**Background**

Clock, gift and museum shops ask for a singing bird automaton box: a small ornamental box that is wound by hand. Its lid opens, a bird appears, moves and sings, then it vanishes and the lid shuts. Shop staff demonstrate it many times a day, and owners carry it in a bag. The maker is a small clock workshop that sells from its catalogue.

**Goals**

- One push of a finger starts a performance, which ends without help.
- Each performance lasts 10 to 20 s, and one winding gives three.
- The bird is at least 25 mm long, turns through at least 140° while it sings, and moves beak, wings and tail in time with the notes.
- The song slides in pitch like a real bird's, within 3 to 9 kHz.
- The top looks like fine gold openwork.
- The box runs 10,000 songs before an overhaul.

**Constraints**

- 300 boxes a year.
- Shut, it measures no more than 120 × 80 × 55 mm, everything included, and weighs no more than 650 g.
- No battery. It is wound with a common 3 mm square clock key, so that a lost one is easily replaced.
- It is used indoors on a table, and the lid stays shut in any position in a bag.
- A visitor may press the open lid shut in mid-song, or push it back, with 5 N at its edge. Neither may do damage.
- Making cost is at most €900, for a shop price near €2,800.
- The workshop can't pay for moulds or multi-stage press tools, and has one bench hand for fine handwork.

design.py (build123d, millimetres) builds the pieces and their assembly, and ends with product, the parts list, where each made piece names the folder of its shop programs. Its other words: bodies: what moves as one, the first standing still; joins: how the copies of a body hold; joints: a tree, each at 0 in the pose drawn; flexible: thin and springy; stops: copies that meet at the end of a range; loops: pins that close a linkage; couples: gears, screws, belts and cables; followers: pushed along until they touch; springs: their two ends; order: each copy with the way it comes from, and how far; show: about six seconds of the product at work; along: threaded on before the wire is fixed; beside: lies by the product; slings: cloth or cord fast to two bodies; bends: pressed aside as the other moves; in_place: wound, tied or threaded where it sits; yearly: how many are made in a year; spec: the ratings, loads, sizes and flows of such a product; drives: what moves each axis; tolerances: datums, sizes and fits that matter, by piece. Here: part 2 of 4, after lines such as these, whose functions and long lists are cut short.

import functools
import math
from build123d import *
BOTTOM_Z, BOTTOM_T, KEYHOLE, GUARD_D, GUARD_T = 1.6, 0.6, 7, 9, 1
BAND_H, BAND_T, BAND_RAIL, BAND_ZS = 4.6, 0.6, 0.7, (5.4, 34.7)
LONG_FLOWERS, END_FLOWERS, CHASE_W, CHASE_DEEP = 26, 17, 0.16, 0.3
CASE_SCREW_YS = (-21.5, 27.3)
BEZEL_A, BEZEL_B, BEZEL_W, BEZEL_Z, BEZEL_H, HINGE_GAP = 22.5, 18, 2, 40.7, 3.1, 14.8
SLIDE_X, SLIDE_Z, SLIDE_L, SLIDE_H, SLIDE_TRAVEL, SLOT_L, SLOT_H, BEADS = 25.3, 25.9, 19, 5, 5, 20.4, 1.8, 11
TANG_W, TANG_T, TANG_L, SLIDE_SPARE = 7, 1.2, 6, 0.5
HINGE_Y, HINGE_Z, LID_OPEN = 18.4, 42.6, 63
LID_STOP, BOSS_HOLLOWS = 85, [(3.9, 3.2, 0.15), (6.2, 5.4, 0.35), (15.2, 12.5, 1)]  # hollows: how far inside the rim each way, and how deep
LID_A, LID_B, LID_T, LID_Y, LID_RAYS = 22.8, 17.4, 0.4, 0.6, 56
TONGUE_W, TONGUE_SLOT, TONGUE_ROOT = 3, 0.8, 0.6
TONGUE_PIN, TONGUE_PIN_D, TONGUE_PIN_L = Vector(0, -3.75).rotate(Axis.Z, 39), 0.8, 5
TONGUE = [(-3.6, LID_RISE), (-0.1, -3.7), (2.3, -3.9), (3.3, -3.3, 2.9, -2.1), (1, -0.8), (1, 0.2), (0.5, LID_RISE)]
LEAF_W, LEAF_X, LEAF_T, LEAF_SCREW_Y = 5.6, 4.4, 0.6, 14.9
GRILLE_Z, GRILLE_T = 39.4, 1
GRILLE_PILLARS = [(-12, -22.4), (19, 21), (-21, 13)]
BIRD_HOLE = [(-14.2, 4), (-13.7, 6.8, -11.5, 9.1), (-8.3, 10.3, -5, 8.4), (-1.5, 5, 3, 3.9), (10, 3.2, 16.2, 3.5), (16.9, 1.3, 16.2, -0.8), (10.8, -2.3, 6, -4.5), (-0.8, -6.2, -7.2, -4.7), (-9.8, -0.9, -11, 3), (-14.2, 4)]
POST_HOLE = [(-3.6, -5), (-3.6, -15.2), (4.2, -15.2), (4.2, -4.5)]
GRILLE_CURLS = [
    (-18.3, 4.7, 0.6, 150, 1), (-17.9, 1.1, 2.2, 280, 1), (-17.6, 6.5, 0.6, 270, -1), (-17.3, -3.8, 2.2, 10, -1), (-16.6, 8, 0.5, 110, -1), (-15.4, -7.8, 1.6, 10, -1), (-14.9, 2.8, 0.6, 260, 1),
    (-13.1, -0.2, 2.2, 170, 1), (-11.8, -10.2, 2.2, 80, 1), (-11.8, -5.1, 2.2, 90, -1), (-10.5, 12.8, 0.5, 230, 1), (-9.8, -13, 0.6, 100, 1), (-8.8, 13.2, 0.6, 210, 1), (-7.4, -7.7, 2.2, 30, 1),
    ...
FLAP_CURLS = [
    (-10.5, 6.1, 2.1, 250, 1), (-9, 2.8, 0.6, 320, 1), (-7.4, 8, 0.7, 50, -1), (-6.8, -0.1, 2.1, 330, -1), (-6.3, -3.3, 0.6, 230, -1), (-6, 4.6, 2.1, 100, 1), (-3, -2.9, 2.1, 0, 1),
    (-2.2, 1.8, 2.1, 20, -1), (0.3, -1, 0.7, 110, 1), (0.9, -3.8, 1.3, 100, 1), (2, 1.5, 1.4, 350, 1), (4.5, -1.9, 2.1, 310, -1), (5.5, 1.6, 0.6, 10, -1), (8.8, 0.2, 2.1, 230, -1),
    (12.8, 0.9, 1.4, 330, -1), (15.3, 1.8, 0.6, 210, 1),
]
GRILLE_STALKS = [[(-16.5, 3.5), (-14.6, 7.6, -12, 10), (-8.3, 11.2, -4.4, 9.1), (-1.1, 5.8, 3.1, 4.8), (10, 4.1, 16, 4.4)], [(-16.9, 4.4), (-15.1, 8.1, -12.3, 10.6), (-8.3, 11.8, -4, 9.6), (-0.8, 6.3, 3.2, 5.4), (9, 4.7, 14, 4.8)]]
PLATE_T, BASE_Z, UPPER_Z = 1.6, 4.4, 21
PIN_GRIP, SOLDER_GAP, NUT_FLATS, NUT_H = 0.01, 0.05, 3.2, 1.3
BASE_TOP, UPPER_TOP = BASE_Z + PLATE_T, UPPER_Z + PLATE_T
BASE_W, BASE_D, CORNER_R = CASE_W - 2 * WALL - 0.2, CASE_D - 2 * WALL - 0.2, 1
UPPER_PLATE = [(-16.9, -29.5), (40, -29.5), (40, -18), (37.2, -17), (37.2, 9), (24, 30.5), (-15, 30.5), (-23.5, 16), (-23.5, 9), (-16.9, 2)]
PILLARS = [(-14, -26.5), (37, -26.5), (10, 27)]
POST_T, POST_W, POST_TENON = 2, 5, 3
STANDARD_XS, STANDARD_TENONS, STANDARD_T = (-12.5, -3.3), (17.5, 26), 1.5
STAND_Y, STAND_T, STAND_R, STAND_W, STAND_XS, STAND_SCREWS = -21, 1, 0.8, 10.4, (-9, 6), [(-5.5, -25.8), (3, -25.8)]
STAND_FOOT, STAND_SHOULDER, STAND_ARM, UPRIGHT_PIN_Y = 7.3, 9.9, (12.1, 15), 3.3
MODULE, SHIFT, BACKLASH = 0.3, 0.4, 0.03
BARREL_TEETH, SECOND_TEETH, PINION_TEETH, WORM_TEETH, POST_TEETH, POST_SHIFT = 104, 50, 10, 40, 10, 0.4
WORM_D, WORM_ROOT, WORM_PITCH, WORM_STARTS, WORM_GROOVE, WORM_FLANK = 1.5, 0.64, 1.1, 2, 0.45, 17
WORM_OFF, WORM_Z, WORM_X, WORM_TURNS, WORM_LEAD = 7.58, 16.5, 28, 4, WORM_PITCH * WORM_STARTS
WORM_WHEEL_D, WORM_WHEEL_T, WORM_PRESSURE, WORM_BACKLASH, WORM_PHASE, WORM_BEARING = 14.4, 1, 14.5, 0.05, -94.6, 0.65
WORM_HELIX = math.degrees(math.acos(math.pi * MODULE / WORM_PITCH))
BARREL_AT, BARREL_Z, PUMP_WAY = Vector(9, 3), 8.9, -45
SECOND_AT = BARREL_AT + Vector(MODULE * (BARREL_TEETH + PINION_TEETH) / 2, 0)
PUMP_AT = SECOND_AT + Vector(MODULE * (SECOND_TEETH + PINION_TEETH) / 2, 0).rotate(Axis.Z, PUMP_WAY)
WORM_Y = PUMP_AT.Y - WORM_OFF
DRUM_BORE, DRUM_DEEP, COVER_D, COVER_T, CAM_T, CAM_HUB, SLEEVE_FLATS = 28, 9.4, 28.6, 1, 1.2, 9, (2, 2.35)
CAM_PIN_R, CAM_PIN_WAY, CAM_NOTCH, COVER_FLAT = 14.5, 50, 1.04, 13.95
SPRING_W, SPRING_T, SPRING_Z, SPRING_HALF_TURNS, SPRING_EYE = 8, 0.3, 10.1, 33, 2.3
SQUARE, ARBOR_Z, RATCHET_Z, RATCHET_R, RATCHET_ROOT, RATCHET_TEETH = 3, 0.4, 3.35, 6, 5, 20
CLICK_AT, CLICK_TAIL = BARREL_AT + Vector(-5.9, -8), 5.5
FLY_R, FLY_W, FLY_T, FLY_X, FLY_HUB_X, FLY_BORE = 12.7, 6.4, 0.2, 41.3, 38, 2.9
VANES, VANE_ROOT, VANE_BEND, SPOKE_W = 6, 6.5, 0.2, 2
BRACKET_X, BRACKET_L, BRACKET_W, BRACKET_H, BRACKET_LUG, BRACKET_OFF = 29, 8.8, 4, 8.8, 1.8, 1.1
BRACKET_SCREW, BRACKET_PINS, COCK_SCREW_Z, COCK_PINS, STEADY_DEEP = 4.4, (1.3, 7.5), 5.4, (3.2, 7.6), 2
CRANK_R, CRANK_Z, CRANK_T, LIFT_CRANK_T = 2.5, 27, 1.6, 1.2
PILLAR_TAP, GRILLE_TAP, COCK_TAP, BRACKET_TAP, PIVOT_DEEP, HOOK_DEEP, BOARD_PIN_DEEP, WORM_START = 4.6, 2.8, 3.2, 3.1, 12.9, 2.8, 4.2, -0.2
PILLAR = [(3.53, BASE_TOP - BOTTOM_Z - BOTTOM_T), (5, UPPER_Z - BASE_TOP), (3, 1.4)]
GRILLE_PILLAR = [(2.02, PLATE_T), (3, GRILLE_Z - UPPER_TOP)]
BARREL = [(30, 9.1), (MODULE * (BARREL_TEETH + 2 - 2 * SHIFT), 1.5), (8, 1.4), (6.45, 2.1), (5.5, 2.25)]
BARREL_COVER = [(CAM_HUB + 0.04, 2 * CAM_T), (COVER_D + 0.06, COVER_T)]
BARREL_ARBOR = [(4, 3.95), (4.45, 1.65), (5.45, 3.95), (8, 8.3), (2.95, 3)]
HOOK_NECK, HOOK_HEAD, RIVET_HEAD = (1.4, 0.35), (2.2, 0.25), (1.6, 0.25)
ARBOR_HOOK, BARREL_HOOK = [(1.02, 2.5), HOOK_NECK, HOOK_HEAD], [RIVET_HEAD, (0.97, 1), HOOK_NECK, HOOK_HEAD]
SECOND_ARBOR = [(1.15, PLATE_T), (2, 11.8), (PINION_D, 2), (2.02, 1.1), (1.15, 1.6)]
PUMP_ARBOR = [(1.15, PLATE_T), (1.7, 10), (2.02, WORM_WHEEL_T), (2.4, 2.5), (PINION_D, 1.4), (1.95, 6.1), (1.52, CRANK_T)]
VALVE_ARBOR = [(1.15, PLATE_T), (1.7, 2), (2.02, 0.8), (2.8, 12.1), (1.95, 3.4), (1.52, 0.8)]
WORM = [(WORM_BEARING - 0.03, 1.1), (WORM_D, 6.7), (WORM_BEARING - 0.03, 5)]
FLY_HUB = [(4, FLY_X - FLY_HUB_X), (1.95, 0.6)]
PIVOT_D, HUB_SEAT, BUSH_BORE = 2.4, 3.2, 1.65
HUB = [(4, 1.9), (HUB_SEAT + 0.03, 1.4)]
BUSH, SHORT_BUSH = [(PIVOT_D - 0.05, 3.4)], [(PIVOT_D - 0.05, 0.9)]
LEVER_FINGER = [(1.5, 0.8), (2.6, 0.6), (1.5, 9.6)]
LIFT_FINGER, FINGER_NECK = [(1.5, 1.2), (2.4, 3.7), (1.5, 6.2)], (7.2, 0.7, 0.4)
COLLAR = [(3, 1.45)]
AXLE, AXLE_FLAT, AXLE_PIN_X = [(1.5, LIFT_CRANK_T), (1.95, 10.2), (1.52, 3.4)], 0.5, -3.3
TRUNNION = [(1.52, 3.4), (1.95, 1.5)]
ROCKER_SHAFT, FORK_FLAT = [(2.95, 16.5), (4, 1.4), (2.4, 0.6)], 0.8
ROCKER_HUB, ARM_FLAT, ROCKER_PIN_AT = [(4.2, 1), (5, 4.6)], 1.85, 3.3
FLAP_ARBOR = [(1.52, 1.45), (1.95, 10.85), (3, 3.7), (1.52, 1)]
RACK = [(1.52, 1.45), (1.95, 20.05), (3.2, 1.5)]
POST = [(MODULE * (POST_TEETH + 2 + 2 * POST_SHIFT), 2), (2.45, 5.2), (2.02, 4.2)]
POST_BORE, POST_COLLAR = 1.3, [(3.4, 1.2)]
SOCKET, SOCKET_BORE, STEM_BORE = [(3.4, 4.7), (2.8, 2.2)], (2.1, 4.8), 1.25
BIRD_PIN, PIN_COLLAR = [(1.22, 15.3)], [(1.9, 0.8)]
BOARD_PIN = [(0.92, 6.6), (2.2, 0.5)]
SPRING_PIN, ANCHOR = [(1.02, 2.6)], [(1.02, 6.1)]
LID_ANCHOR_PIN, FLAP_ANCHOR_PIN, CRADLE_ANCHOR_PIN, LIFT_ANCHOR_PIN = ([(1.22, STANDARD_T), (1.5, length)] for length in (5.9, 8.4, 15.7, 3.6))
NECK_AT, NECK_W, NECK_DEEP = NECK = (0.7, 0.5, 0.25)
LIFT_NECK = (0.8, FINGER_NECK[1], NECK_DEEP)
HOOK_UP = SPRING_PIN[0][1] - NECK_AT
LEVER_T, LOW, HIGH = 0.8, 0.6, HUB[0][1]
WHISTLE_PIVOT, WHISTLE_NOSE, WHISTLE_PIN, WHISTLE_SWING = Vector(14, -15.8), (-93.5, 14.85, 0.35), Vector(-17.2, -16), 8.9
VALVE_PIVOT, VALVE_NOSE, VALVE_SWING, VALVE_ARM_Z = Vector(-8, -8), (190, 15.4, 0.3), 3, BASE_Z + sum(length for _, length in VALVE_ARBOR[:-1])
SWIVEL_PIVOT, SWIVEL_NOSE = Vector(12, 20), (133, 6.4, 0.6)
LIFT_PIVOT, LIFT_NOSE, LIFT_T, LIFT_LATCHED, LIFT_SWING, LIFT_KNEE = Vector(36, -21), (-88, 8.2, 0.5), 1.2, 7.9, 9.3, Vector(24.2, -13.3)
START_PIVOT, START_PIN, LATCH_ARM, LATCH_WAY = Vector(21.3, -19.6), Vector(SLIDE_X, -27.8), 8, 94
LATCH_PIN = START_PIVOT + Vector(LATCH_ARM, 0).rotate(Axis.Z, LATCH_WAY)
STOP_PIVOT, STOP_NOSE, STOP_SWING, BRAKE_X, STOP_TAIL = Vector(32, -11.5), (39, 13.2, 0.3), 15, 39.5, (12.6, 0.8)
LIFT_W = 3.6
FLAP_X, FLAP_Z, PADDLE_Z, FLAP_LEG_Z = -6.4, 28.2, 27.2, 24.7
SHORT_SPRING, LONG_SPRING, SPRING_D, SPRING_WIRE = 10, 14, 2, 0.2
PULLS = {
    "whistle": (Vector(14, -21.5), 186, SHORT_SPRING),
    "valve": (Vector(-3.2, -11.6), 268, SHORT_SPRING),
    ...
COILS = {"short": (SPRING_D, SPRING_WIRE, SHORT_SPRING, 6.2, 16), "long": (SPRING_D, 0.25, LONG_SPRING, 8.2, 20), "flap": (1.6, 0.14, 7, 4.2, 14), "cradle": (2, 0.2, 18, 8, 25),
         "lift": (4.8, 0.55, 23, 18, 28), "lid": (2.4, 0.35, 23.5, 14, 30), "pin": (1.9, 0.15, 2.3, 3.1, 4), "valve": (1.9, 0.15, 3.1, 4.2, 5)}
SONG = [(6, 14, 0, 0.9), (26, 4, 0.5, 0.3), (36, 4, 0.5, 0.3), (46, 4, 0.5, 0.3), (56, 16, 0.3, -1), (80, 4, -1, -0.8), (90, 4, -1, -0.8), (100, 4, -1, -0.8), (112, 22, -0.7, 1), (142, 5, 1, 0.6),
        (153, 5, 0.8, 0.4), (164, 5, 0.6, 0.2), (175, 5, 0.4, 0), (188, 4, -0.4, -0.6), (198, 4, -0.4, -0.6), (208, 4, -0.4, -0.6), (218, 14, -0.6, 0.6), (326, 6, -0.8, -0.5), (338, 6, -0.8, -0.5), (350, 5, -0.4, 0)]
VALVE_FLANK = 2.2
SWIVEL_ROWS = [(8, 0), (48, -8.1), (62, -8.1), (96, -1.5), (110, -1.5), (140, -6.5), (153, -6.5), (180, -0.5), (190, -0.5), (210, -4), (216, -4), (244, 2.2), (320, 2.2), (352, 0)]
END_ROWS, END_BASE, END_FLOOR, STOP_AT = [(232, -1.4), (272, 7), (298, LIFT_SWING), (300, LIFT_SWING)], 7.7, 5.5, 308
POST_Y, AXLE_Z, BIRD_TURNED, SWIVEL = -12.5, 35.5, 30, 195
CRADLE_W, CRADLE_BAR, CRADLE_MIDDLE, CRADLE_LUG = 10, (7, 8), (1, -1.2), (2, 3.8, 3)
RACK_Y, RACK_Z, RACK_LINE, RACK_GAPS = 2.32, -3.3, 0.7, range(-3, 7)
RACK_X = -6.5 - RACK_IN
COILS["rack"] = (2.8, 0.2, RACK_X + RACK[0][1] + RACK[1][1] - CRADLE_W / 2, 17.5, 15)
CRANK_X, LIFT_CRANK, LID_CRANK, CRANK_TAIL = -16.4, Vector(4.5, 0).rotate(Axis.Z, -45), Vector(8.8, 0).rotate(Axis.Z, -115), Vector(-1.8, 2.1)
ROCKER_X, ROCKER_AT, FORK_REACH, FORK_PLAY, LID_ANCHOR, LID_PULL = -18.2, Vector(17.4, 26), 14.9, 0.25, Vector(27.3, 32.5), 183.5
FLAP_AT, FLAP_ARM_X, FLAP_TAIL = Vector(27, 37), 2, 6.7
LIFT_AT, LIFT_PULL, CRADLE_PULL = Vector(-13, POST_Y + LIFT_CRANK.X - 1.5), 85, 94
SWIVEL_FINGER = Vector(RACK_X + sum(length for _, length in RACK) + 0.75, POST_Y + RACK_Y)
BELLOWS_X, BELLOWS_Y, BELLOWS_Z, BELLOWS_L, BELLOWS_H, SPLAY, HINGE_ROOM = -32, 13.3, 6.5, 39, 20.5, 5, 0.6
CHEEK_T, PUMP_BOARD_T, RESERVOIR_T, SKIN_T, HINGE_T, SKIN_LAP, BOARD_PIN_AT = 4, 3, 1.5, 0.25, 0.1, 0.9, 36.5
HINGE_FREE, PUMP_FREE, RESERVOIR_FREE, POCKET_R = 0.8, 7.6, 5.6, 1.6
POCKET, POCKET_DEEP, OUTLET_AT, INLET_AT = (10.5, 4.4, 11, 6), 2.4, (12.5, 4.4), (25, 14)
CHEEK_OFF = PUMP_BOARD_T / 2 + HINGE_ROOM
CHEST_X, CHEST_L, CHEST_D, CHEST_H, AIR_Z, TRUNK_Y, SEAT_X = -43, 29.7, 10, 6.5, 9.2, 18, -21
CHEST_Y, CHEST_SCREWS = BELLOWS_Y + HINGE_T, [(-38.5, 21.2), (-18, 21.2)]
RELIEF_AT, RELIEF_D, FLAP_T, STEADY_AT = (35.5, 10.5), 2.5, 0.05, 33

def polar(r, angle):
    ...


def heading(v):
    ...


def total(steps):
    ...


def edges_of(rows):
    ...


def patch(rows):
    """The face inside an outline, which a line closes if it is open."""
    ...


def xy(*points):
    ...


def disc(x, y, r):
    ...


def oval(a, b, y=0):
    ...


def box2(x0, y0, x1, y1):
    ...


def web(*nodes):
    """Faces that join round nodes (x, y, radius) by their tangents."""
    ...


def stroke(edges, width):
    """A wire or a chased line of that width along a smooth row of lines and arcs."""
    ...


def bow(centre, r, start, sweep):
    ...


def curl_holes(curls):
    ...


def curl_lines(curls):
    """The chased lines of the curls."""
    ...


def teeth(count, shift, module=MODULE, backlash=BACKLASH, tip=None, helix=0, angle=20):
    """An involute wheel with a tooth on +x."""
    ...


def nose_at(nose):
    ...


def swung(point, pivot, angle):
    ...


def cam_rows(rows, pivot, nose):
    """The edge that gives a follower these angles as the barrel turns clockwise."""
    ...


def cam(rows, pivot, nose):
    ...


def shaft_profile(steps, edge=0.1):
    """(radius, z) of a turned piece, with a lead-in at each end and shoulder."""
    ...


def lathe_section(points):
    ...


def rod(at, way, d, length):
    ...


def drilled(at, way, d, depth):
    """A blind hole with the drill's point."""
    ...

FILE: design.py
def make_slide_keeper():
    with BuildPart() as part:
        with BuildSketch():
            RectangleRounded(14, SLIDE_H, 1)
            with Locations((0, SLOT_H / 2 - 0.1 - TANG_T / 2)):
                Rectangle(TANG_W + 0.1, TANG_T + 0.1, mode=Mode.SUBTRACT)
        extrude(amount=0.6)
    return part.part


# Lid and grille
def make_lid():
    with BuildPart() as part:
        extrude(oval(LID_A, LID_B), LID_T)
    return part.part


@functools.cache
def boss_face():
    """A stepped rim, a ring of dimples, rays, and a plain domed oval."""
    on = lambda a, b, k, count: Vector(a * math.cos(math.tau * k / count), b * math.sin(math.tau * k / count))
    with BuildPart() as part:
        extrude(oval(LID_A - 1.9, LID_B - 1.2), 1)
        fillet(part.edges().group_by(Axis.Z)[-1], 0.45)
        extrude(oval(LID_A - 3.6, LID_B - 2.9), 1.5)
        extrude(Pos(0, 0, 1.2) * oval(LID_A - 6, LID_B - 5.2), 0.45)
        add([Solid.extrude(Pos(0, 0, 1.7) * stroke([Edge.make_line(on(9.1, 6.1, k, LID_RAYS), on(LID_A - 6.4, LID_B - 5.6, k, LID_RAYS))], 0.34), (0, 0, -0.35)) for k in range(LID_RAYS)], mode=Mode.SUBTRACT)
        add([rod(on(LID_A - 4.8, LID_B - 4.05, k, 72) + Vector(0, 0, 1.15), (0, 0, 1), 0.85, 1) for k in range(72)], mode=Mode.SUBTRACT)
        add(Solid.make_loft([Pos(0, 0, z) * oval(8.6 * size, 5.6 * size).outer_wire() for z, size in ((1.5, 1), (1.95, 0.93), (2.25, 0.65), (2.4, 0.2))]))
    return part.part


def make_lid_boss():
    """Hollow from below, to keep the lid light."""
    with BuildPart() as part:
        add(boss_face())
        for a, b, deep in BOSS_HOLLOWS:
            extrude(oval(LID_A - a, LID_B - b), deep, mode=Mode.SUBTRACT)
    return part.part


def make_tongue():
    """Its pin runs in the rocker's fork; the pin's ends come up under the hinge leaves and stop the lid at 85 degrees."""
    with BuildPart() as part:
        with BuildSketch():
            add(patch(TONGUE))
            add([disc(0, 0, 0.425), disc(*xy(TONGUE_PIN), (TONGUE_PIN_D - PIN_GRIP) / 2)], mode=Mode.SUBTRACT)
        extrude(amount=TONGUE_W)
        with Locations((0, -TONGUE_ROOT, TONGUE_W / 2)):
            Box(10, 5, TONGUE_SLOT, align=(Align.CENTER, Align.MAX, Align.CENTER), mode=Mode.SUBTRACT)
    return part.part


LEAF_DROP = HINGE_Z - GRILLE_Z - GRILLE_T


def make_hinge_leaf():
    with BuildPart() as part:
        with BuildSketch() as section:
            add(patch([(-5.3, -LEAF_DROP), (1, -LEAF_DROP), (1, 0), (0, 1, -1, 0), (-1, LEAF_T - LEAF_DROP), (-5.3, LEAF_T - LEAF_DROP)]))
            fillet(section.vertices().sort_by_distance((-1, LEAF_T - LEAF_DROP))[0], 0.8)
            Circle((0.8 - PIN_GRIP) / 2, mode=Mode.SUBTRACT)
        extrude(amount=LEAF_W)
        add(rod((LEAF_SCREW_Y - HINGE_Y, 0, LEAF_W / 2), (0, -1, 0), 1.8, 5), mode=Mode.SUBTRACT)
    return part.part


def chased(lines):
    return [Solid.extrude(Pos(0, 0, GRILLE_T) * stroke([line], CHASE_W), (0, 0, -CHASE_DEEP)) for line in lines]


def grille_lines():
    return curl_lines(GRILLE_CURLS) + [edge.trim(0.03, 0.97) for rows in GRILLE_STALKS for edge in edges_of(rows)]


def make_grille():
    with BuildPart() as part:
        with BuildSketch():
            add([oval(BEZEL_A - 1, BEZEL_B - 0.9), box2(-7.3, 12, 7.3, HINGE_Y + 1)])
            add([web((0.75 * x * BEZEL_A / math.hypot(x, y), 0.95 * y * BEZEL_B / math.hypot(x, y), 1.5), (x, y, 2))[0] - oval(BEZEL_A - 1.5, BEZEL_B - 1.4) for x, y in GRILLE_PILLARS])
            add([patch(BIRD_HOLE), patch(POST_HOLE), box2(-TONGUE_W / 2 - 0.2, 14.3, TONGUE_W / 2 + 0.2, 25), *curl_holes(GRILLE_CURLS)], mode=Mode.SUBTRACT)
            add(box2(-TONGUE_PIN_L / 2 - 0.25, 15, TONGUE_PIN_L / 2 + 0.25, 25), mode=Mode.SUBTRACT)
            add([*(disc(x, y, 0.9) for x, y in GRILLE_PILLARS), *(disc(x, LEAF_SCREW_Y, 0.9) for x in (-LEAF_X, LEAF_X))], mode=Mode.SUBTRACT)
        extrude(amount=GRILLE_T)
        add(chased(grille_lines()), mode=Mode.SUBTRACT)
    return part.part


def make_grille_flap():
    with BuildPart() as part:
        with BuildSketch():
            add(patch(BIRD_HOLE))
            offset(amount=-0.3, kind=Kind.INTERSECTION)
            add(curl_holes(FLAP_CURLS), mode=Mode.SUBTRACT)
        extrude(amount=GRILLE_T)
        add(chased(curl_lines(FLAP_CURLS)), mode=Mode.SUBTRACT)
    return part.part


# The movement and all that follows up to the bird
def flat(faces, holes, thickness, origin=Vector()):
    """A piece of sheet: its faces, less its holes (x, y, diameter) and windows, about the given origin."""
    with BuildPart() as part:
        with BuildSketch():
            add([Pos(-origin) * face for face in faces])
            if holes:
                add([Pos(-origin) * (h if isinstance(h, Face) else disc(h[0], h[1], h[2] / 2)) for h in holes], mode=Mode.SUBTRACT)
        extrude(amount=thickness)
    return part.part


def turned(steps, bore=0):
    with BuildPart() as part:
        revolve(lathe_section(shaft_profile(steps)), Axis.Z)
        if bore:
            Cylinder(bore / 2, 2 * total(steps), mode=Mode.SUBTRACT)
    return part.part


def flatted(steps, k, at):
    """A turned piece whose end step k has a flat toward +y."""
    with BuildPart() as part:
        add(turned(steps))
        with Locations((0, at, total(steps[:k]))):
            Box(10, 5, steps[k][1], align=(Align.CENTER, Align.MIN, Align.MIN), mode=Mode.SUBTRACT)
    return part.part


def keyed_hole(centre, d, at):
    """The hole that is soldered on such a step."""
    return Pos(centre) * (disc(0, 0, (d + SOLDER_GAP) / 2) & box2(-d, -d, d, at + SOLDER_GAP / 2)).faces()[0]


def anchor(name):
    pin, way, length = PULLS[name]
    return pin + polar(length + 1, way)


CLICK_HOOK = CLICK_AT + Vector(-1, -CLICK_TAIL)
BASE_ANCHORS = [anchor("whistle"), anchor("valve")]
CLICK_ANCHOR = CLICK_HOOK - Vector(SHORT_SPRING + 0.5, 0)
TAIL_PIN_X = CRANK_X + LIFT_CRANK_T - LEVER_T
CRADLE_HOOK = Vector(TAIL_PIN_X + HOOK_UP, POST_Y + CRANK_TAIL.X)
CRADLE_ANCHOR = CRADLE_HOOK + polar(COILS["cradle"][2] + 1, CRADLE_PULL)
LIFT_ANCHOR = LIFT_AT + polar(COILS["lift"][2] + 1.3, LIFT_PULL)
FLAP_ANCHOR = Vector(FLAP_ARM_X + HOOK_UP, FLAP_AT.X - COILS["flap"][2] - 1)
UPPER_ANCHORS = [anchor("swivel"), anchor("stop"), anchor("start")]
CASE_POSTS = [(side * (BASE_W - POST_T) / 2, y) for side in (-1, 1) for y in CASE_SCREW_YS]
STEADY_PINS = [Vector(BELLOWS_X + side * CHEEK_OFF, BELLOWS_Y) + Vector(side * CHEEK_T / 2, -STEADY_AT).rotate(Axis.Z, side * SPLAY) for side in (1, -1)]
BRACKET_Y = WORM_Y - BRACKET_OFF
BASE_SCREWS, BRACKET_DOWELS = [(BRACKET_X + BRACKET_SCREW, BRACKET_Y), *CHEST_SCREWS], [Vector(BRACKET_X + x, BRACKET_Y) for x in BRACKET_PINS]


def make_base_plate():
    notches = [box2(x - POST_T / 2 - 0.05, y - POST_TENON / 2 - 0.05, x + POST_T / 2 + 0.05, y + POST_TENON / 2 + 0.05) for x, y in CASE_POSTS]
    holes = [(*xy(BARREL_AT), 4.5), *((*xy(p), 1.2) for p in (SECOND_AT, PUMP_AT, VALVE_PIVOT)), *((*p, 3.5) for p in PILLARS), *((*xy(p), 1.6) for p in (WHISTLE_PIVOT, CLICK_AT)),
             *((*xy(p), 1) for p in (*BASE_ANCHORS, CLICK_ANCHOR)), *((*xy(p), 1 - PIN_GRIP) for p in (*STEADY_PINS, *BRACKET_DOWELS)), *((*p, 1.8) for p in BASE_SCREWS)]
    with BuildSketch() as outline:
        RectangleRounded(BASE_W, BASE_D, CORNER_R)
        with Locations((FLY_X + FLY_W / 2, WORM_Y)):  # the fly dips through this window
            RectangleRounded(FLY_W + 1, 16.4, 1.2, mode=Mode.SUBTRACT)
    return flat(outline.faces(), [*notches, *holes], PLATE_T)


def make_upper_plate():
    mortises = [box2(x - 0.05, y - 1.55, x + STANDARD_T + 0.05, y + 1.55) for x in STANDARD_XS for y in STANDARD_TENONS]
    holes = [(*xy(BARREL_AT), 6.5), (*xy(SECOND_AT), 1.2), (*xy(PUMP_AT), 2), (*xy(VALVE_PIVOT), 2), *((*p, 3.05) for p in PILLARS), *((*p, 2) for p in GRILLE_PILLARS), *((*p, 1.6) for p in STAND_SCREWS),
             *((*xy(p), 1.6) for p in (SWIVEL_PIVOT, LIFT_PIVOT, START_PIVOT, STOP_PIVOT)), *((*xy(p), 1) for p in UPPER_ANCHORS), *((*xy(p), 1.2) for p in (FLAP_ANCHOR, CRADLE_ANCHOR, LIFT_ANCHOR))]
    return flat([patch(UPPER_PLATE)], [*mortises, *holes], PLATE_T)


def make_pillar():
    with BuildPart() as part:
        add(turned(PILLAR))
        add([drilled((0, 0, 0), (0, 0, 1), 2, PILLAR_TAP), drilled((0, 0, total(PILLAR)), (0, 0, -1), 2, PILLAR_TAP)], mode=Mode.SUBTRACT)
    return part.part


def make_grille_pillar():
    with BuildPart() as part:
        add(turned(GRILLE_PILLAR))
        add(drilled((0, 0, total(GRILLE_PILLAR)), (0, 0, -1), 1.6, GRILLE_TAP), mode=Mode.SUBTRACT)
    return part.part


def make_case_post():
    """Its tenon runs on through the base plate and backs a corner of the bottom. In the front left one, the lower hole takes the relief valve's pin."""
    high = BAND_ZS[1] - BASE_TOP
    return flat([patch([(-POST_W / 2, 0), (POST_W / 2, 0), (POST_W / 2, high), (0, high + POST_W / 2, -POST_W / 2, high)]), box2(-POST_TENON / 2, BOTTOM_Z + BOTTOM_T - BASE_TOP, POST_TENON / 2, 1)], [(0, high, 1.6), (0, BELLOWS_Z + RELIEF_AT[1] - BASE_TOP, 1 - PIN_GRIP)], POST_T)


def make_standard():
    """Carries the lid rocker and the grille flap."""
    foot = UPPER_TOP
    faces = [patch([(ROCKER_AT.X - 2.6, foot), (FLAP_AT.X + 2.2, foot), (FLAP_AT.X + 2.2, FLAP_AT.Y), (ROCKER_AT.X - 2.6, ROCKER_AT.Y)]), *web((*xy(ROCKER_AT), 2.6), (*xy(FLAP_AT), 2.2)), *(box2(y - 1.5, UPPER_Z, y + 1.5, foot + 1) for y in STANDARD_TENONS)]
    return flat(faces, [(*xy(ROCKER_AT), 3), (*xy(FLAP_AT), 2), (*xy(LID_ANCHOR), 1.2), (24, 27.3, 5.5)], STANDARD_T, ROCKER_AT)


def stand_arm():
    """A cheek of the cradle stand, as (y, z) from the back of its web. Its nose stops the bird upright."""
    reach, axle, (low, high) = POST_Y - STAND_Y, AXLE_Z - UPPER_TOP, STAND_ARM
    return [box2(STAND_R, low, reach, high), disc(reach, axle, high - axle), box2(reach, axle + 0.5, reach + UPRIGHT_PIN_Y + 0.9, high)]


def stand_web():
    """The web of the cradle stand, as (x, z)."""
    neck = STAND_W / 2 - STAND_R
    return [box2(STAND_XS[0], STAND_R + STAND_T, STAND_XS[1], STAND_SHOULDER), box2(-neck, STAND_SHOULDER - 1, neck, STAND_ARM[1])]


def make_cradle_stand():
    outer, neck = STAND_R + STAND_T, STAND_W / 2 - STAND_R
    corner = lambda x, y, start: patch([xy(Vector(x, y) + polar(STAND_R, start)), xy(*(Vector(x, y) + polar(STAND_R, start + a) for a in (45, 90))), xy(Vector(x, y) + polar(outer, start + 90)), xy(*(Vector(x, y) + polar(outer, start + a) for a in (45, 0)))])
    with BuildPart() as part:
        with BuildSketch(Plane.XZ):
            add(stand_web())
        extrude(amount=STAND_T)
        with BuildSketch(Plane.YZ.offset(STAND_XS[0])):
            add([corner(-outer, outer, -90), box2(-STAND_FOOT, 0, -outer, STAND_T)])
        extrude(amount=STAND_XS[1] - STAND_XS[0])
        with BuildSketch(Plane.XY.offset(STAND_ARM[0])):
            add([corner(neck, STAND_R, -90), corner(-neck, STAND_R, 180)])
        extrude(amount=STAND_ARM[1] - STAND_ARM[0])
        with BuildSketch(Plane.YZ.offset(STAND_W / 2), Plane.YZ.offset(-STAND_W / 2 - STAND_T)):
            add(stand_arm())
        extrude(amount=STAND_T)
        add([rod((-10, POST_Y - STAND_Y, AXLE_Z - UPPER_TOP), (1, 0, 0), 2, 20), rod((FLAP_X, 1, FLAP_Z - UPPER_TOP), (0, -1, 0), 1.7, 3), *(rod((x, y - STAND_Y, 0), (0, 0, 1), 1.8, 2) for x, y in STAND_SCREWS)], mode=Mode.SUBTRACT)
    return part.part


# Motor
HOOK_Z = SPRING_Z + SPRING_W / 2


def sleeve_hole(play):
    """Two unequal flats let a cam go on in one way only."""
    return (disc(0, 0, BARREL[-1][0] / 2 + play) & box2(-5, -5, *(at + play for at in SLEEVE_FLATS))).faces()[0]


def make_barrel():
    top = total(BARREL)
    with BuildPart() as part:
        revolve(lathe_section(shaft_profile([BARREL[0], (BARREL[0][0], BARREL[1][1]), *BARREL[2:]])), Axis.Z)
        extrude(Pos(0, 0, BARREL[0][1]) * teeth(BARREL_TEETH, -SHIFT), BARREL[1][1])
        add([rod((0, 0, 0), (0, 0, 1), d, depth) for d, depth in ((COVER_D, COVER_T), (DRUM_BORE, DRUM_DEEP), (3, PIVOT_DEEP), (2, top))], mode=Mode.SUBTRACT)
        with BuildSketch(Plane.XY.offset(top)):
            Circle(4)
            add(box2(-5, -5, *SLEEVE_FLATS), mode=Mode.SUBTRACT)
        extrude(amount=-BARREL[-1][1], mode=Mode.SUBTRACT)
        with Locations(Location(polar(CAM_PIN_R, CAM_PIN_WAY), CAM_PIN_WAY)):  # the notch that times the song cams
            Box(3, CAM_NOTCH, 2 * COVER_T, mode=Mode.SUBTRACT)
        add(rod((10, 0, HOOK_Z - BARREL_Z), (1, 0, 0), 1, 6), mode=Mode.SUBTRACT)
    return part.part

def make_barrel_cover():
    with BuildPart() as part:
        add(turned(BARREL_COVER, 5.5))
        with Locations(Location(polar(COVER_FLAT + 1, CAM_PIN_WAY), CAM_PIN_WAY)):  # the cam pin passes this flat
            Box(2, 10, 10, mode=Mode.SUBTRACT)
    return part.part


def make_barrel_arbor():
    with BuildPart() as part:
        add(turned(BARREL_ARBOR))
        with BuildSketch():  # the winding square for a 3 mm clock key
            Circle(4)
            Rectangle(SQUARE, SQUARE, mode=Mode.SUBTRACT)
        extrude(amount=BARREL_ARBOR[0][1], mode=Mode.SUBTRACT)
        add(drilled((BARREL_ARBOR[3][0] / 2, 0, HOOK_Z - ARBOR_Z), (-1, 0, 0), 1, HOOK_DEEP), mode=Mode.SUBTRACT)
    return part.part


def make_arbor_hook():
    return turned(ARBOR_HOOK)


def make_barrel_hook():
    """Riveted over outside the drum."""
    return turned(BARREL_HOOK)


def make_mainspring():
    """About 900 long, half wound. The eye at each end goes over a hook's head and is drawn in under it."""
    drawn_in = (SPRING_EYE - HOOK_NECK[0]) / 2
    inner, outer = BARREL_ARBOR[3][0] / 2 + SPRING_T / 2 + 0.02, DRUM_BORE / 2 - SPRING_T / 2 - 0.02
    step = (outer - inner) / (SPRING_HALF_TURNS - 1)
    arcs = [bow(Vector(0, -step * (k % 2)), inner + k * step, 180 * k - 90, 180) for k in range(SPRING_HALF_TURNS)]
    with BuildPart() as part:
        extrude(stroke(arcs, SPRING_T), SPRING_W)
        add([rod((0, y, SPRING_W / 2), (1, 0, 0), SPRING_EYE, outer + 1) & Solid.extrude(stroke([arc], SPRING_T + 0.2), (0, 0, SPRING_W)) for arc, y in ((arcs[0], drawn_in), (arcs[-1], -drawn_in))], mode=Mode.SUBTRACT)
    return part.part


def make_ratchet():
    step, half = 360 / RATCHET_TEETH, SQUARE / 2 + 0.05
    return flat([patch([polar(r, k * step) for k in range(RATCHET_TEETH) for r in (RATCHET_R, RATCHET_ROOT)])], [box2(-half, -half, half, half)], 1)


def make_click():
    """Its pivot lies outside the line of the load, which draws it into the teeth."""
    tooth = patch([BARREL_AT + Vector(*p) for p in ((-5.03, -0.06), (-6.5, -0.06), (-7.7, -3), (-7.3, -8), (-4.9, -8), (-5.6, -4), (-5.9, -1.9))])
    return flat([tooth, disc(*xy(CLICK_AT), 2), *web((*xy(CLICK_AT), 1.3), (CLICK_AT.X, CLICK_HOOK.Y, 1))], [(*xy(CLICK_AT), PIVOT_D), (CLICK_AT.X, CLICK_HOOK.Y, 0.8)], LEVER_T, CLICK_AT)


def song_cam(outline):
    return flat([outline], [(0, 0, CAM_HUB), (*xy(polar(CAM_PIN_R, CAM_PIN_WAY)), 1 - PIN_GRIP), *((*xy(polar(9.3, CAM_PIN_WAY + 60 * k)), 5.5) for k in range(1, 6))], CAM_T)


def pitch_curve():
    return cam([(turn, pitch * WHISTLE_SWING) for start, length, first, last in SONG for turn, pitch in ((start, first), (start + length, last))], WHISTLE_PIVOT, WHISTLE_NOSE)


def air_curve():
    notes = [((start - VALVE_FLANK, 0), (start, VALVE_SWING), (start + length, VALVE_SWING), (start + length + VALVE_FLANK, 0)) for start, length, _, _ in SONG]
    return cam([row for note in notes for row in note], VALVE_PIVOT, VALVE_NOSE)


def make_pitch_cam():
    return song_cam(pitch_curve())


def make_air_cam():
    return song_cam(air_curve())


def make_end_cam():
    lobe = patch([(0, 0), *cam_rows(END_ROWS, LIFT_PIVOT, LIFT_NOSE)])
    edge = heading(swung(nose_at(STOP_NOSE), STOP_PIVOT, STOP_SWING) - BARREL_AT) + STOP_AT - 3
    notch = patch([polar(END_BASE + 1, edge), polar(END_FLOOR, edge), polar(END_FLOOR, edge + 20), polar(END_BASE + 1, edge + 45)])
    return flat([disc(0, 0, END_BASE), lobe], [notch, sleeve_hole(0.08)], CAM_T)


def make_swivel_cam():
    return flat([cam(SWIVEL_ROWS, SWIVEL_PIVOT, SWIVEL_NOSE)], [sleeve_hole(0.08)], CAM_T)


def make_cam_washer():
    return flat([disc(0, 0, 3.8)], [(0, 0, 2.2)], 0.6)


# Train
def pinion_arbor(steps, k, count=PINION_TEETH, shift=SHIFT, bore=0):
    """An arbor whose step k is cut as a pinion."""
    with BuildPart() as part:
        revolve(lathe_section(shaft_profile([*steps[:k], (steps[k + 1][0], steps[k][1]), *steps[k + 1:]])), Axis.Z)
        extrude(Pos(0, 0, total(steps[:k])) * teeth(count, shift), steps[k][1])
        if bore:
            Cylinder(bore / 2, 2 * total(steps), mode=Mode.SUBTRACT)
    return part.part


def make_second_arbor():
    return pinion_arbor(SECOND_ARBOR, 2)


def make_pump_arbor():
    return pinion_arbor(PUMP_ARBOR, 4)


CROSSINGS = [(*xy(polar(4.1, 72 * k)), 3.6) for k in range(5)]


def make_second_wheel():
    return flat([teeth(SECOND_TEETH, -SHIFT)], [(0, 0, 2), *CROSSINGS], LEVER_T)


def make_worm_wheel():
    twist = math.degrees(WORM_WHEEL_T * math.tan(math.radians(WORM_HELIX)) / (WORM_TEETH * WORM_PITCH / math.tau))
    with BuildPart() as part:
        add(Solid.extrude_linear_with_rotation(teeth(WORM_TEETH, 0, MODULE, WORM_BACKLASH, WORM_WHEEL_D / 2, WORM_HELIX, WORM_PRESSURE), (0, 0, 0), (0, 0, WORM_WHEEL_T), twist))
        Cylinder(1, 5, mode=Mode.SUBTRACT)
    return part.part


WORM_PROFILE = [(0.06, 0), (WORM[0][0] / 2, 0.2), *shaft_profile(WORM)[2:]]


def make_worm():
    """Two right-handed starts, hardened, polished and oiled; its wheel drives it. With a lead of 31 degrees, 25 at the crest, it starts up to a friction of 0.38."""
    root, top = WORM_ROOT / 2, WORM_D / 2 + 0.1
    flank = WORM_GROOVE / 2 + (top - root) * math.tan(math.radians(WORM_FLANK))
    groove = Solid.sweep(Plane.XZ * patch([(root, -WORM_GROOVE / 2), (top, -flank), (top, flank), (root, WORM_GROOVE / 2)]), Wire(Edge.make_helix(WORM_LEAD, WORM_LEAD, root)), is_frenet=True)
    with BuildPart() as part:
        revolve(lathe_section(WORM_PROFILE), Axis.Z)
        for k in range(WORM_TURNS):
            for start in range(WORM_STARTS):
                add(Pos(0, 0, WORM_START + k * WORM_LEAD) * Rot(0, 0, 360 * start / WORM_STARTS) * groove, mode=Mode.SUBTRACT)
    return part.part


def slit(steps, bore, bore_deep, width, deep):
    """A turned piece with a blind hole from below and a saw cut across its top."""
    with BuildPart() as part:
        add(turned(steps))
        if bore:
            add(drilled((0, 0, 0), (0, 0, 1), bore, bore_deep), mode=Mode.SUBTRACT)
        with Locations((0, 0, total(steps))):
            Box(10, width, 2 * deep, mode=Mode.SUBTRACT)
    return part.part


def make_fly_hub():
    """The fly is soldered on its spigot, against the shoulder; then the hub is slid on the worm's pivot and cemented."""
    with BuildPart() as part:
        add(turned(FLY_HUB))
        add(drilled((0, 0, 0), (0, 0, 1), WORM_BEARING, FLY_BORE), mode=Mode.SUBTRACT)
    return part.part


def fly_spokes():
    with BuildSketch() as spokes:
        with PolarLocations(FLY_R / 2, VANES):
            Rectangle(FLY_R, SPOKE_W)
        Circle((FLY_HUB[1][0] + SOLDER_GAP) / 2, mode=Mode.SUBTRACT)
    return spokes.sketch


def make_fly():
    """A vane is bent up from the side of each spoke. Takes about 0.032 N mm at 4160 turns a minute; the vanes are bent over to quicken the song."""
    knee, outer = Vector(SPOKE_W / 2, FLY_T + VANE_BEND), VANE_BEND + FLY_T
    on = lambda r, angle: knee + polar(r, -angle)
    section = patch([on(outer, 90), xy(on(outer, 45), on(outer, 0)), (knee.X + outer, FLY_W), (knee.X + VANE_BEND, FLY_W), on(VANE_BEND, 0), xy(on(VANE_BEND, 45), on(VANE_BEND, 90))])
    with BuildPart() as vane:
        extrude(Plane.YZ.offset(VANE_ROOT) * section, FLY_R - VANE_ROOT)
    with BuildPart() as part:
        extrude(fly_spokes(), FLY_T)
        with PolarLocations(0, VANES):
            add(vane.part)
    return part.part


def make_worm_bracket():
    """Two steady pins in the base plate set the depth of the mesh, and two more place the cock."""
    high = WORM_Z - BASE_TOP
    with BuildPart() as part:
        with BuildSketch(Plane.XZ) as section:
            add(patch([(0, 0), (BRACKET_L, 0), (BRACKET_L, high + 2), (BRACKET_L - BRACKET_LUG, high + 2), (BRACKET_L - BRACKET_LUG, BRACKET_H), (0, BRACKET_H)]))
            fillet(section.vertices().sort_by_distance((BRACKET_L - BRACKET_LUG, BRACKET_H))[0], 0.8)
        extrude(amount=BRACKET_W / 2, both=True)
        add([rod((0, BRACKET_OFF, high), (1, 0, 0), WORM_BEARING, 20), drilled((0, 0, COCK_SCREW_Z), (1, 0, 0), 1.6, COCK_TAP), drilled((BRACKET_SCREW, 0, 0), (0, 0, 1), 1.6, BRACKET_TAP)], mode=Mode.SUBTRACT)
        add([*(drilled((x, 0, 0), (0, 0, 1), 1 - PIN_GRIP, STEADY_DEEP - 0.4) for x in BRACKET_PINS), *(drilled((0, 0, z), (1, 0, 0), 0.8 - PIN_GRIP, STEADY_DEEP + 0.2) for z in COCK_PINS)], mode=Mode.SUBTRACT)
    return part.part


def worm_plate(holes, thickness):
    return flat([box2(-BRACKET_W / 2, 0, BRACKET_W / 2, WORM_Z - BASE_TOP + 2)], [(0, COCK_SCREW_Z, 1.7), *holes], thickness)


def make_worm_cock():
    return worm_plate([(BRACKET_OFF, WORM_Z - BASE_TOP, WORM_BEARING), *((0, z, 0.8) for z in COCK_PINS)], 1)


def make_end_plate():
    """Hard strip that takes the worm's thrust."""
    return worm_plate([], 0.5)


def make_crank():
    return flat([disc(0, 0, 2.2), *web((0, 0, 2), (CRANK_R, 0, 1.5))], [(0, 0, 1.5), (CRANK_R, 0, 1.6)], CRANK_T)


CRANK_WAY = -73
CRANK_PIN_AT, BOARD_PIN_XY = PUMP_AT + polar(CRANK_R, CRANK_WAY), Vector(BELLOWS_X, BELLOWS_Y - BOARD_PIN_AT)


def make_board_pin():
    return turned(BOARD_PIN)


def make_pump_rod():
    faces = web((*xy(CRANK_PIN_AT), 1.9), (27, -14, 1.2), (19.5, -21.5, 1.2), (9.5, -27, 1.1), (-18, -27.6, 1.1), (*xy(BOARD_PIN_XY), 1.3))
    return flat(faces, [(*xy(CRANK_PIN_AT), PIVOT_D), (*xy(BOARD_PIN_XY), 1)], LEVER_T, CRANK_PIN_AT)


# Levers
PIN_HOLE = 1.5 + SOLDER_GAP


def pull_hole(name):
    return (*xy(PULLS[name][0]), 1)


def lever(pivot, bore, faces, holes, thickness=LEVER_T):
    return flat([disc(*xy(pivot), bore / 2 + 0.8), *faces], [(*xy(pivot), bore), *holes], thickness, pivot)


def necked(steps, neck=NECK):
    (at, width, deep), d = neck, max(d for d, _ in steps)
    with BuildPart() as part:
        add(turned(steps))
        add(Pos(0, 0, total(steps) - at - width / 2) * tube(2 * d, d - 2 * deep, width), mode=Mode.SUBTRACT)
    return part.part


def make_spring_pin():
    return necked(SPRING_PIN)


def make_anchor():
    return necked(ANCHOR)


def make_lid_anchor():
    return necked(LID_ANCHOR_PIN)


def make_flap_anchor():
    return necked(FLAP_ANCHOR_PIN)


def make_cradle_anchor():
    return necked(CRADLE_ANCHOR_PIN)


def make_lift_anchor():
    return necked(LIFT_ANCHOR_PIN, LIFT_NECK)


def make_hub():
    return turned(HUB, PIVOT_D)


def make_bush():
    """Clamped to its plate by a screw, it is the pivot of a lever."""
    return turned(BUSH, BUSH_BORE)


def make_short_bush():
    return turned(SHORT_BUSH, BUSH_BORE)


def make_lever_finger():
    return turned(LEVER_FINGER)


def make_lift_finger():
    """The lift spring hangs in its neck."""
    return necked(LIFT_FINGER, FINGER_NECK)


def make_valve_arbor():
    return turned(VALVE_ARBOR)


def make_whistle_lever():
    """31.2 to the piston and 6.1 to the nose: 5.1 to 1."""
    pivot = (*xy(WHISTLE_PIVOT), 1.4)
    arms = web(pivot, (7, -16.8, 1.2), (*xy(WHISTLE_PIN), 1.2)) + web((8.3, -16.4, 1.1), (*xy(nose_at(WHISTLE_NOSE)), WHISTLE_NOSE[2])) + web(pivot, (*xy(PULLS["whistle"][0]), 1.2))
    return lever(WHISTLE_PIVOT, HUB_SEAT, arms, [(*xy(WHISTLE_PIN), 1 + SOLDER_GAP), pull_hole("whistle")])


def make_valve_lever():
    """26 to the valve and 7.9 to the nose: 3.3 to 1."""
    pivot = (*xy(VALVE_PIVOT), 1.3)
    arms = web(pivot, (-10.2, -1, 1.1), (-10, 8, 1), (-6.9, 14.5, 0.9), (-7.8, TRUNK_Y, 0.9)) + web((-9.9, -0.6, 0.9), (*xy(nose_at(VALVE_NOSE)), VALVE_NOSE[2])) + web(pivot, (*xy(PULLS["valve"][0]), 1.2))
    return lever(VALVE_PIVOT, 2, arms, [pull_hole("valve")])


FLAP_Y = STAND_Y + HIGH


def make_valve_arm():
    return lever(VALVE_PIVOT, 1.5, web((*xy(VALVE_PIVOT), 1.2), (-9, -14.5, 0.9), (FLAP_X - 1.4, FLAP_Y + LEVER_T / 2, 0.7)), [])


def make_animation_flap():
    """A bell crank: the valve arm pushes its leg, and its paddle lifts the pin in the bird's post."""
    pivot = Vector(FLAP_X, FLAP_Z)
    return lever(pivot, HUB_SEAT, web((FLAP_X - 0.3, FLAP_LEG_Z, 0.4), (FLAP_X + 0.6, FLAP_Z, 1.1), (0, PADDLE_Z, 1.4)), [(0, PADDLE_Z, PIN_HOLE)])


def make_swivel_lever():
    """Its spring hangs near the pivot, where it is stretched by only 2, and keeps it on the cam with 6.5 N mm or more."""
    pivot = (*xy(SWIVEL_PIVOT), 1.4)
    arms = web(pivot, (*xy(PULLS["swivel"][0]), 1.3), (22, 2, 1.3), (19.8, -5.2, 1.1), (*xy(SWIVEL_FINGER), 1.45)) + web(pivot, (3.6, 13.6, 1.1), (2.7, 10.6, 1), (*xy(nose_at(SWIVEL_NOSE)), SWIVEL_NOSE[2]))
    return lever(SWIVEL_PIVOT, HUB_SEAT, arms, [(*xy(SWIVEL_FINGER), PIN_HOLE), pull_hole("swivel")])


def start_angle(slide):
    arm = START_PIN - START_PIVOT
    return math.degrees(math.asin((arm.X + slide) / arm.length) - math.asin(arm.X / arm.length))


SLIDE_RANGE = [SLIDE_SPARE - SLIDE_TRAVEL, SLIDE_SPARE]
START_RANGE = [start_angle(slide) for slide in SLIDE_RANGE]


def make_lift_lever():
    """Its spring, 3.9 N with the bird up and 6.9 N when latched, raises lid and bird and holds the cradle against its stop.
    The latch pin stands on the tooth, whose top is an arc about the start lever's pivot, and falls into the notch beside it."""
    half, clear = LIFT_W / 2, 0.87
    arms = web((*xy(LIFT_PIVOT), half), (*xy(LIFT_KNEE), half), (20.5, -13, half), (17, -12.2, half), (4, -12.2, half), (-8, -11.6, 1.6), (*xy(LIFT_AT), 1.5))
    nose = web((11.3, -11.9, 1.6), (*xy(nose_at(LIFT_NOSE)), LIFT_NOSE[2]))
    centre, last = swung(START_PIVOT, LIFT_PIVOT, -LIFT_LATCHED), LATCH_WAY - LIFT_LATCHED + START_RANGE[0] - 4
    on = lambda angle: centre + polar(LATCH_ARM - 0.75, angle)
    tooth = patch([on(last), xy(on(last + 21), on(last + 42)), swung(LATCH_PIN, LIFT_PIVOT, 3), LIFT_KNEE])
    notch = stroke([bow(LIFT_PIVOT, (LATCH_PIN - LIFT_PIVOT).length + 0.45, heading(LATCH_PIN - LIFT_PIVOT) - 0.5, -2 * LIFT_SWING)], 2 * (clear + 0.45))
    return lever(LIFT_PIVOT, HUB_SEAT, [*arms, *nose, tooth], [(*xy(LIFT_AT), PIN_HOLE), notch], LIFT_T)


def make_start_lever():
    """The latch. Its pin holds the lift lever down until the slide draws it off the tooth; during the song it lies against the tooth's side."""
    arms = web((*xy(START_PIN), 1.45), (*xy(START_PIVOT), 1.4), (*xy(LATCH_PIN), 1.45))
    return lever(START_PIVOT, HUB_SEAT, arms, [(*xy(START_PIN), PIN_HOLE), (*xy(LATCH_PIN), PIN_HOLE), pull_hole("start")])


STOP_FINGER = swung(Vector(BRAKE_X, WORM_Y - (FLY_HUB[0][0] + LEVER_FINGER[-1][0]) / 2), STOP_PIVOT, -STOP_SWING)


def make_stop_lever():
    """The raised lift lever holds it off by its tail, then the end cam by its nose. In the notch its finger brakes the fly's hub with 0.9 N: over twice what the full spring needs."""
    pivot, nose, way = (*xy(STOP_PIVOT), 1.3), nose_at(STOP_NOSE), heading(LIFT_KNEE - LIFT_PIVOT)
    tail = LIFT_PIVOT + Vector(STOP_TAIL[0], -LIFT_W / 2 - STOP_TAIL[1]).rotate(Axis.Z, way)
    arms = web((*xy(tail), STOP_TAIL[1]), pivot, (*xy(STOP_FINGER), 1.4)) + web(pivot, (*xy(nose + polar(3, STOP_NOSE[0] + 7)), 1), (*xy(nose), STOP_NOSE[2]))
    return lever(STOP_PIVOT, HUB_SEAT, arms, [(*xy(STOP_FINGER), PIN_HOLE), pull_hole("stop")])


# Bird lift and lid drive
AXLE_AT = Vector(POST_Y, AXLE_Z)
LID_PIN = AXLE_AT + LID_CRANK
LID_HOOK = LID_ANCHOR + polar(COILS["lid"][2] + 1.6, LID_PULL)


def fork_pin(opened):
    return Vector(HINGE_Y, HINGE_Z) + TONGUE_PIN.rotate(Axis.Z, -opened)


FORK_WAY = heading(fork_pin(LID_OPEN) - ROCKER_AT)
ROCKER_RANGE = [heading(fork_pin(opened) - ROCKER_AT) - FORK_WAY - math.degrees(FORK_PLAY / 2 / (fork_pin(opened) - ROCKER_AT).length) for opened in (0, LID_STOP)]


def make_cradle():
    """A bar whose underside is milled away but for the two lugs that guide the rack."""
    (deep, high), (y, z), (lug_w, lug_d, lug_h) = CRADLE_BAR, CRADLE_MIDDLE, CRADLE_LUG
    with BuildPart() as part:
        with Locations((0, y, z + lug_h / 2)):
            Box(CRADLE_W, deep, high - lug_h)
        with Locations(*((side * (CRADLE_W - lug_w) / 2, y + (deep - lug_d) / 2, z - (high - lug_h) / 2) for side in (1, -1))):
            Box(lug_w, lug_d, lug_h)
        add([rod((0, 0, -5), (0, 0, 1), 2.5, 10), rod((-6, 0, 0), (1, 0, 0), 1.5, 12), rod((-6, RACK_Y, RACK_Z), (1, 0, 0), 2, 12)], mode=Mode.SUBTRACT)
        add([rod((AXLE_PIN_X, 0, -5), (0, 0, 1), 0.6 - PIN_GRIP, 10), drilled((-CRADLE_W / 2, UPRIGHT_PIN_Y, 0), (1, 0, 0), 1 - PIN_GRIP, STEADY_DEEP)], mode=Mode.SUBTRACT)
    return part.part


def make_axle():
    with BuildPart() as part:
        add(flatted(AXLE, 0, AXLE_FLAT))
        add(rod((0, -2, AXLE_PIN_X - CRANK_X), (0, 1, 0), 0.6 - PIN_GRIP, 4), mode=Mode.SUBTRACT)
    return part.part


def make_trunnion():
    return turned(TRUNNION)


def make_collar():
    return turned(COLLAR, 1.5)


def make_rocker_shaft():
    with BuildPart() as part:
        add(flatted(ROCKER_SHAFT, -1, FORK_FLAT))
        add(rod((0, -3, ROCKER_PIN_AT), (0, 1, 0), 1 - PIN_GRIP, 6), mode=Mode.SUBTRACT)
    return part.part


def make_rocker_hub():
    with BuildPart() as part:
        add(flatted(ROCKER_HUB, 0, ARM_FLAT))
        add([rod((0, 0, 0), (0, 0, 1), 3, total(ROCKER_HUB)), rod((0, -3, ROCKER_PIN_AT), (0, 1, 0), 1 - PIN_GRIP, 6)], mode=Mode.SUBTRACT)
    return part.part


def make_flap_arbor():
    return turned(FLAP_ARBOR)


def make_socket():
    """Built into the bird. Its wide bore goes over the post, and its narrow one guides the lifter's stem."""
    with BuildPart() as part:
        add(turned(SOCKET, STEM_BORE))
        add(drilled((0, 0, 0), (0, 0, 1), *SOCKET_BORE), mode=Mode.SUBTRACT)
    return part.part


def make_post_collar():
    return turned(POST_COLLAR, 2)


def make_pin_collar():
    return turned(PIN_COLLAR, 1.2)


def make_bird_pin():
    return turned(BIRD_PIN)


def make_rack():
    pitch, slope = math.pi * MODULE, math.tan(math.radians(20))
    half = lambda y: pitch / 4 + BACKLASH / 2 + (y - RACK_LINE) * slope
    root = RACK_LINE - 1.25 * MODULE
    with BuildPart() as part:
        add(turned(RACK))
        with BuildSketch(Plane.XZ):
            add([patch([(root, z - half(root)), (1.1, z - half(1.1)), (1.1, z + half(1.1)), (root, z + half(root))]) for z in (k * pitch - RACK_X for k in RACK_GAPS)])
        extrude(amount=2, both=True, mode=Mode.SUBTRACT)
    return part.part


def make_post():
    return pinion_arbor(POST, 0, POST_TEETH, POST_SHIFT, POST_BORE)


def make_lift_crank():
    """One pin rides on the lift finger, the other works the lid; the spring on its tail folds the bird away."""
    arms = [web((0, 0, 1.7), (*xy(point), r))[0] for point, r in ((LIFT_CRANK, 1.45), (LID_CRANK, 1.45), (CRANK_TAIL, 1))]
    return flat(arms, [keyed_hole(Vector(), AXLE[0][0], AXLE_FLAT), (*xy(LIFT_CRANK), PIN_HOLE), (*xy(LID_CRANK), PIN_HOLE), (*xy(CRANK_TAIL), 1)], LIFT_CRANK_T)


def make_rocker_arm():
    """Its spring shuts the lid with 5.4 N mm, twice the lid's weight. The lid pin stands 25 degrees off dead centre, so a hand on the lid folds the bird against the lift spring."""
    z = LID_PIN.Y - 0.75
    faces = web((*xy(ROCKER_AT), 2), (LID_PIN.X + 1, z - 1.1, 1.1), (POST_Y + LID_CRANK.Y - 2.3, z - 1.1, 1.1)) + web((LID_HOOK.X - 0.4, ROCKER_AT.Y + 0.2, 1.5), (*xy(LID_HOOK), 1.1))
    return flat([disc(*xy(ROCKER_AT), 3), *faces], [keyed_hole(ROCKER_AT, ROCKER_HUB[0][0], ARM_FLAT), (*xy(LID_HOOK), 0.9)], ROCKER_HUB[0][1], ROCKER_AT)


def make_rocker_fork():
    """Holds the tongue's pin from the shut lid to its open stop."""
    floor = (Vector(HINGE_Y, HINGE_Z) - ROCKER_AT).length - TONGUE_PIN.length - 0.3
    blade = patch([(0, -1.6), (floor + 0.8, -1.3), (FORK_REACH, -1), (FORK_REACH, 1), (floor + 0.8, 1.3), (0, 1.6)])
    slot, = web(*((x, 0, (TONGUE_PIN_D + FORK_PLAY) / 2) for x in (floor, FORK_REACH + 1)))
    return flat([disc(0, 0, 2.2), blade.rotate(Axis.Z, FORK_WAY)], [slot.rotate(Axis.Z, FORK_WAY), keyed_hole(Vector(), ROCKER_SHAFT[-1][0], FORK_FLAT)], ROCKER_SHAFT[-1][1])


def make_flap_arm():
    top = GRILLE_Z - FLAP_AT.Y
    faces = [patch([(-30, top), (-30, top - 1.2), (-15, -1), (0, -1.3), (0, 1), (-14.5, 1), (-15.5, top)]), disc(0, 0, 1.8), *web((0, 0, 1.3), (0, -FLAP_TAIL, 1.2))]
    return flat(faces, [(0, 0, 1.5), (0, -FLAP_TAIL, 1)], 1)


# Air
def cheek_holes(side):
    """Mouth, way, diameter and depth of the duct to the air chest, the outlet, the two holes of the inlet, and the steady pin's hole."""
    way, (x, y) = Vector(1, 0, 0).rotate(Axis.Y, SPLAY), INLET_AT
    mouth = Vector(0, 0, CHEEK_T / 2).rotate(Axis.Y, SPLAY) + Vector(0, -side * (AIR_Z - BELLOWS_Z)) - way / 2
    return [(mouth, way, 2, 7), ((OUTLET_AT[0], -side * OUTLET_AT[1], 0), (0, 0, 1), 2, 2), ((x, -side * y, 0), (0, 0, 1), 2, 2.4), ((x, -side * BELLOWS_H, CHEEK_T / 2), (0, side, 0), 1.6, BELLOWS_H - y),
            ((STEADY_AT, 0, CHEEK_T / 2), (0, -side, 0), 1.1, 3.4)]


def cheek(side):
    """A fixed board of the bellows, its pump face on z = 0; side is 1 on the right and -1 on the left."""
    with BuildPart() as part:
        with BuildSketch(Plane.XZ):
            add(patch([(0, 0), (BELLOWS_L, 0), (BELLOWS_L, CHEEK_T), (CHEEK_T * math.tan(math.radians(SPLAY)), CHEEK_T)]))
        extrude(amount=side * BELLOWS_H)
        with BuildSketch(Plane.XY.offset(CHEEK_T)):
            with Locations((POCKET[0], -side * POCKET[1])):
                RectangleRounded(*POCKET[2:], POCKET_R)
        extrude(amount=-POCKET_DEEP, mode=Mode.SUBTRACT)
        add([drilled(*row) for row in cheek_holes(side)], mode=Mode.SUBTRACT)
    return part.part


def make_left_cheek():
    return cheek(-1)


def make_right_cheek():
    return cheek(1)


def make_pump_board():
    with BuildPart() as part:
        extrude(box2(0, 0, BELLOWS_L, BELLOWS_H), PUMP_BOARD_T)
        add(drilled((BOARD_PIN_AT, BELLOWS_H, PUMP_BOARD_T / 2), (0, -1, 0), 1, BOARD_PIN_DEEP), mode=Mode.SUBTRACT)
    return part.part


RESERVOIR_L = BELLOWS_L - CHEEK_T * math.tan(math.radians(SPLAY))
RESERVOIR_SET = RESERVOIR_T * math.tan(math.radians(2 * SPLAY))


def make_reservoir_board():
    with BuildPart() as part:
        with BuildSketch(Plane.XZ):
            add(patch([(0, 0), (RESERVOIR_L, 0), (RESERVOIR_L, RESERVOIR_T), (RESERVOIR_SET, RESERVOIR_T)]))
        extrude(amount=-BELLOWS_H)
        add(rod((*RELIEF_AT, 0), (0, 0, 1), RELIEF_D, RESERVOIR_T), mode=Mode.SUBTRACT)
    return part.part


PUMP_SKIN, RESERVOIR_SKIN = (BELLOWS_L, PUMP_FREE, SPLAY / 2), (RESERVOIR_L, RESERVOIR_FREE, -1.5 * SPLAY)


def pleat(gap, free, out):
    """The section of the skin across a gap: a lap on each board and a fold between them, inward or outward."""
    deep = math.sqrt(free ** 2 - gap ** 2) / 2
    knee, lap = gap / 2 + out * SKIN_T * math.tan(math.atan2(deep, gap / 2) / 2), BELLOWS_H / 4
    line = lambda lift, knee, tip: [(-lap, lift), (-knee, lift), (0, tip), (knee, lift), (lap, lift)]
    return line(0, gap / 2, out * deep), line(SKIN_T, knee, out * deep + SKIN_T * free / gap)


def front_gap(length):
    return HINGE_ROOM + 2 * length * math.tan(math.radians(SPLAY / 2))


def skin_form(length, free, k):
    """The form over which a skin is pleated (k = 0), or that form with the skin on it (k = 1)."""
    fronts, sides, tails = pleat(front_gap(length), free, 1)[k], pleat(front_gap(length), free, -1)[k], pleat(HINGE_ROOM, HINGE_FREE, -1)[k]
    sections = [Pos(0, 0, z) * patch([(x, side * (BELLOWS_H / 2 + y)) for side in (1, -1) for x, y in rows[::side]]) for rows, z in ((sides, -free), (sides, 0), (tails, length), (tails, length + 1))]
    plan = Plane.XZ.offset(-BELLOWS_H) * patch([*((x, -y) for x, y in fronts), (fronts[-1][0], length + 1), (fronts[0][0], length + 1)])
    return Solid.make_loft([face.outer_wire() for face in sections], ruled=True) & Solid.extrude(plan, (0, -2 * BELLOWS_H, 0))
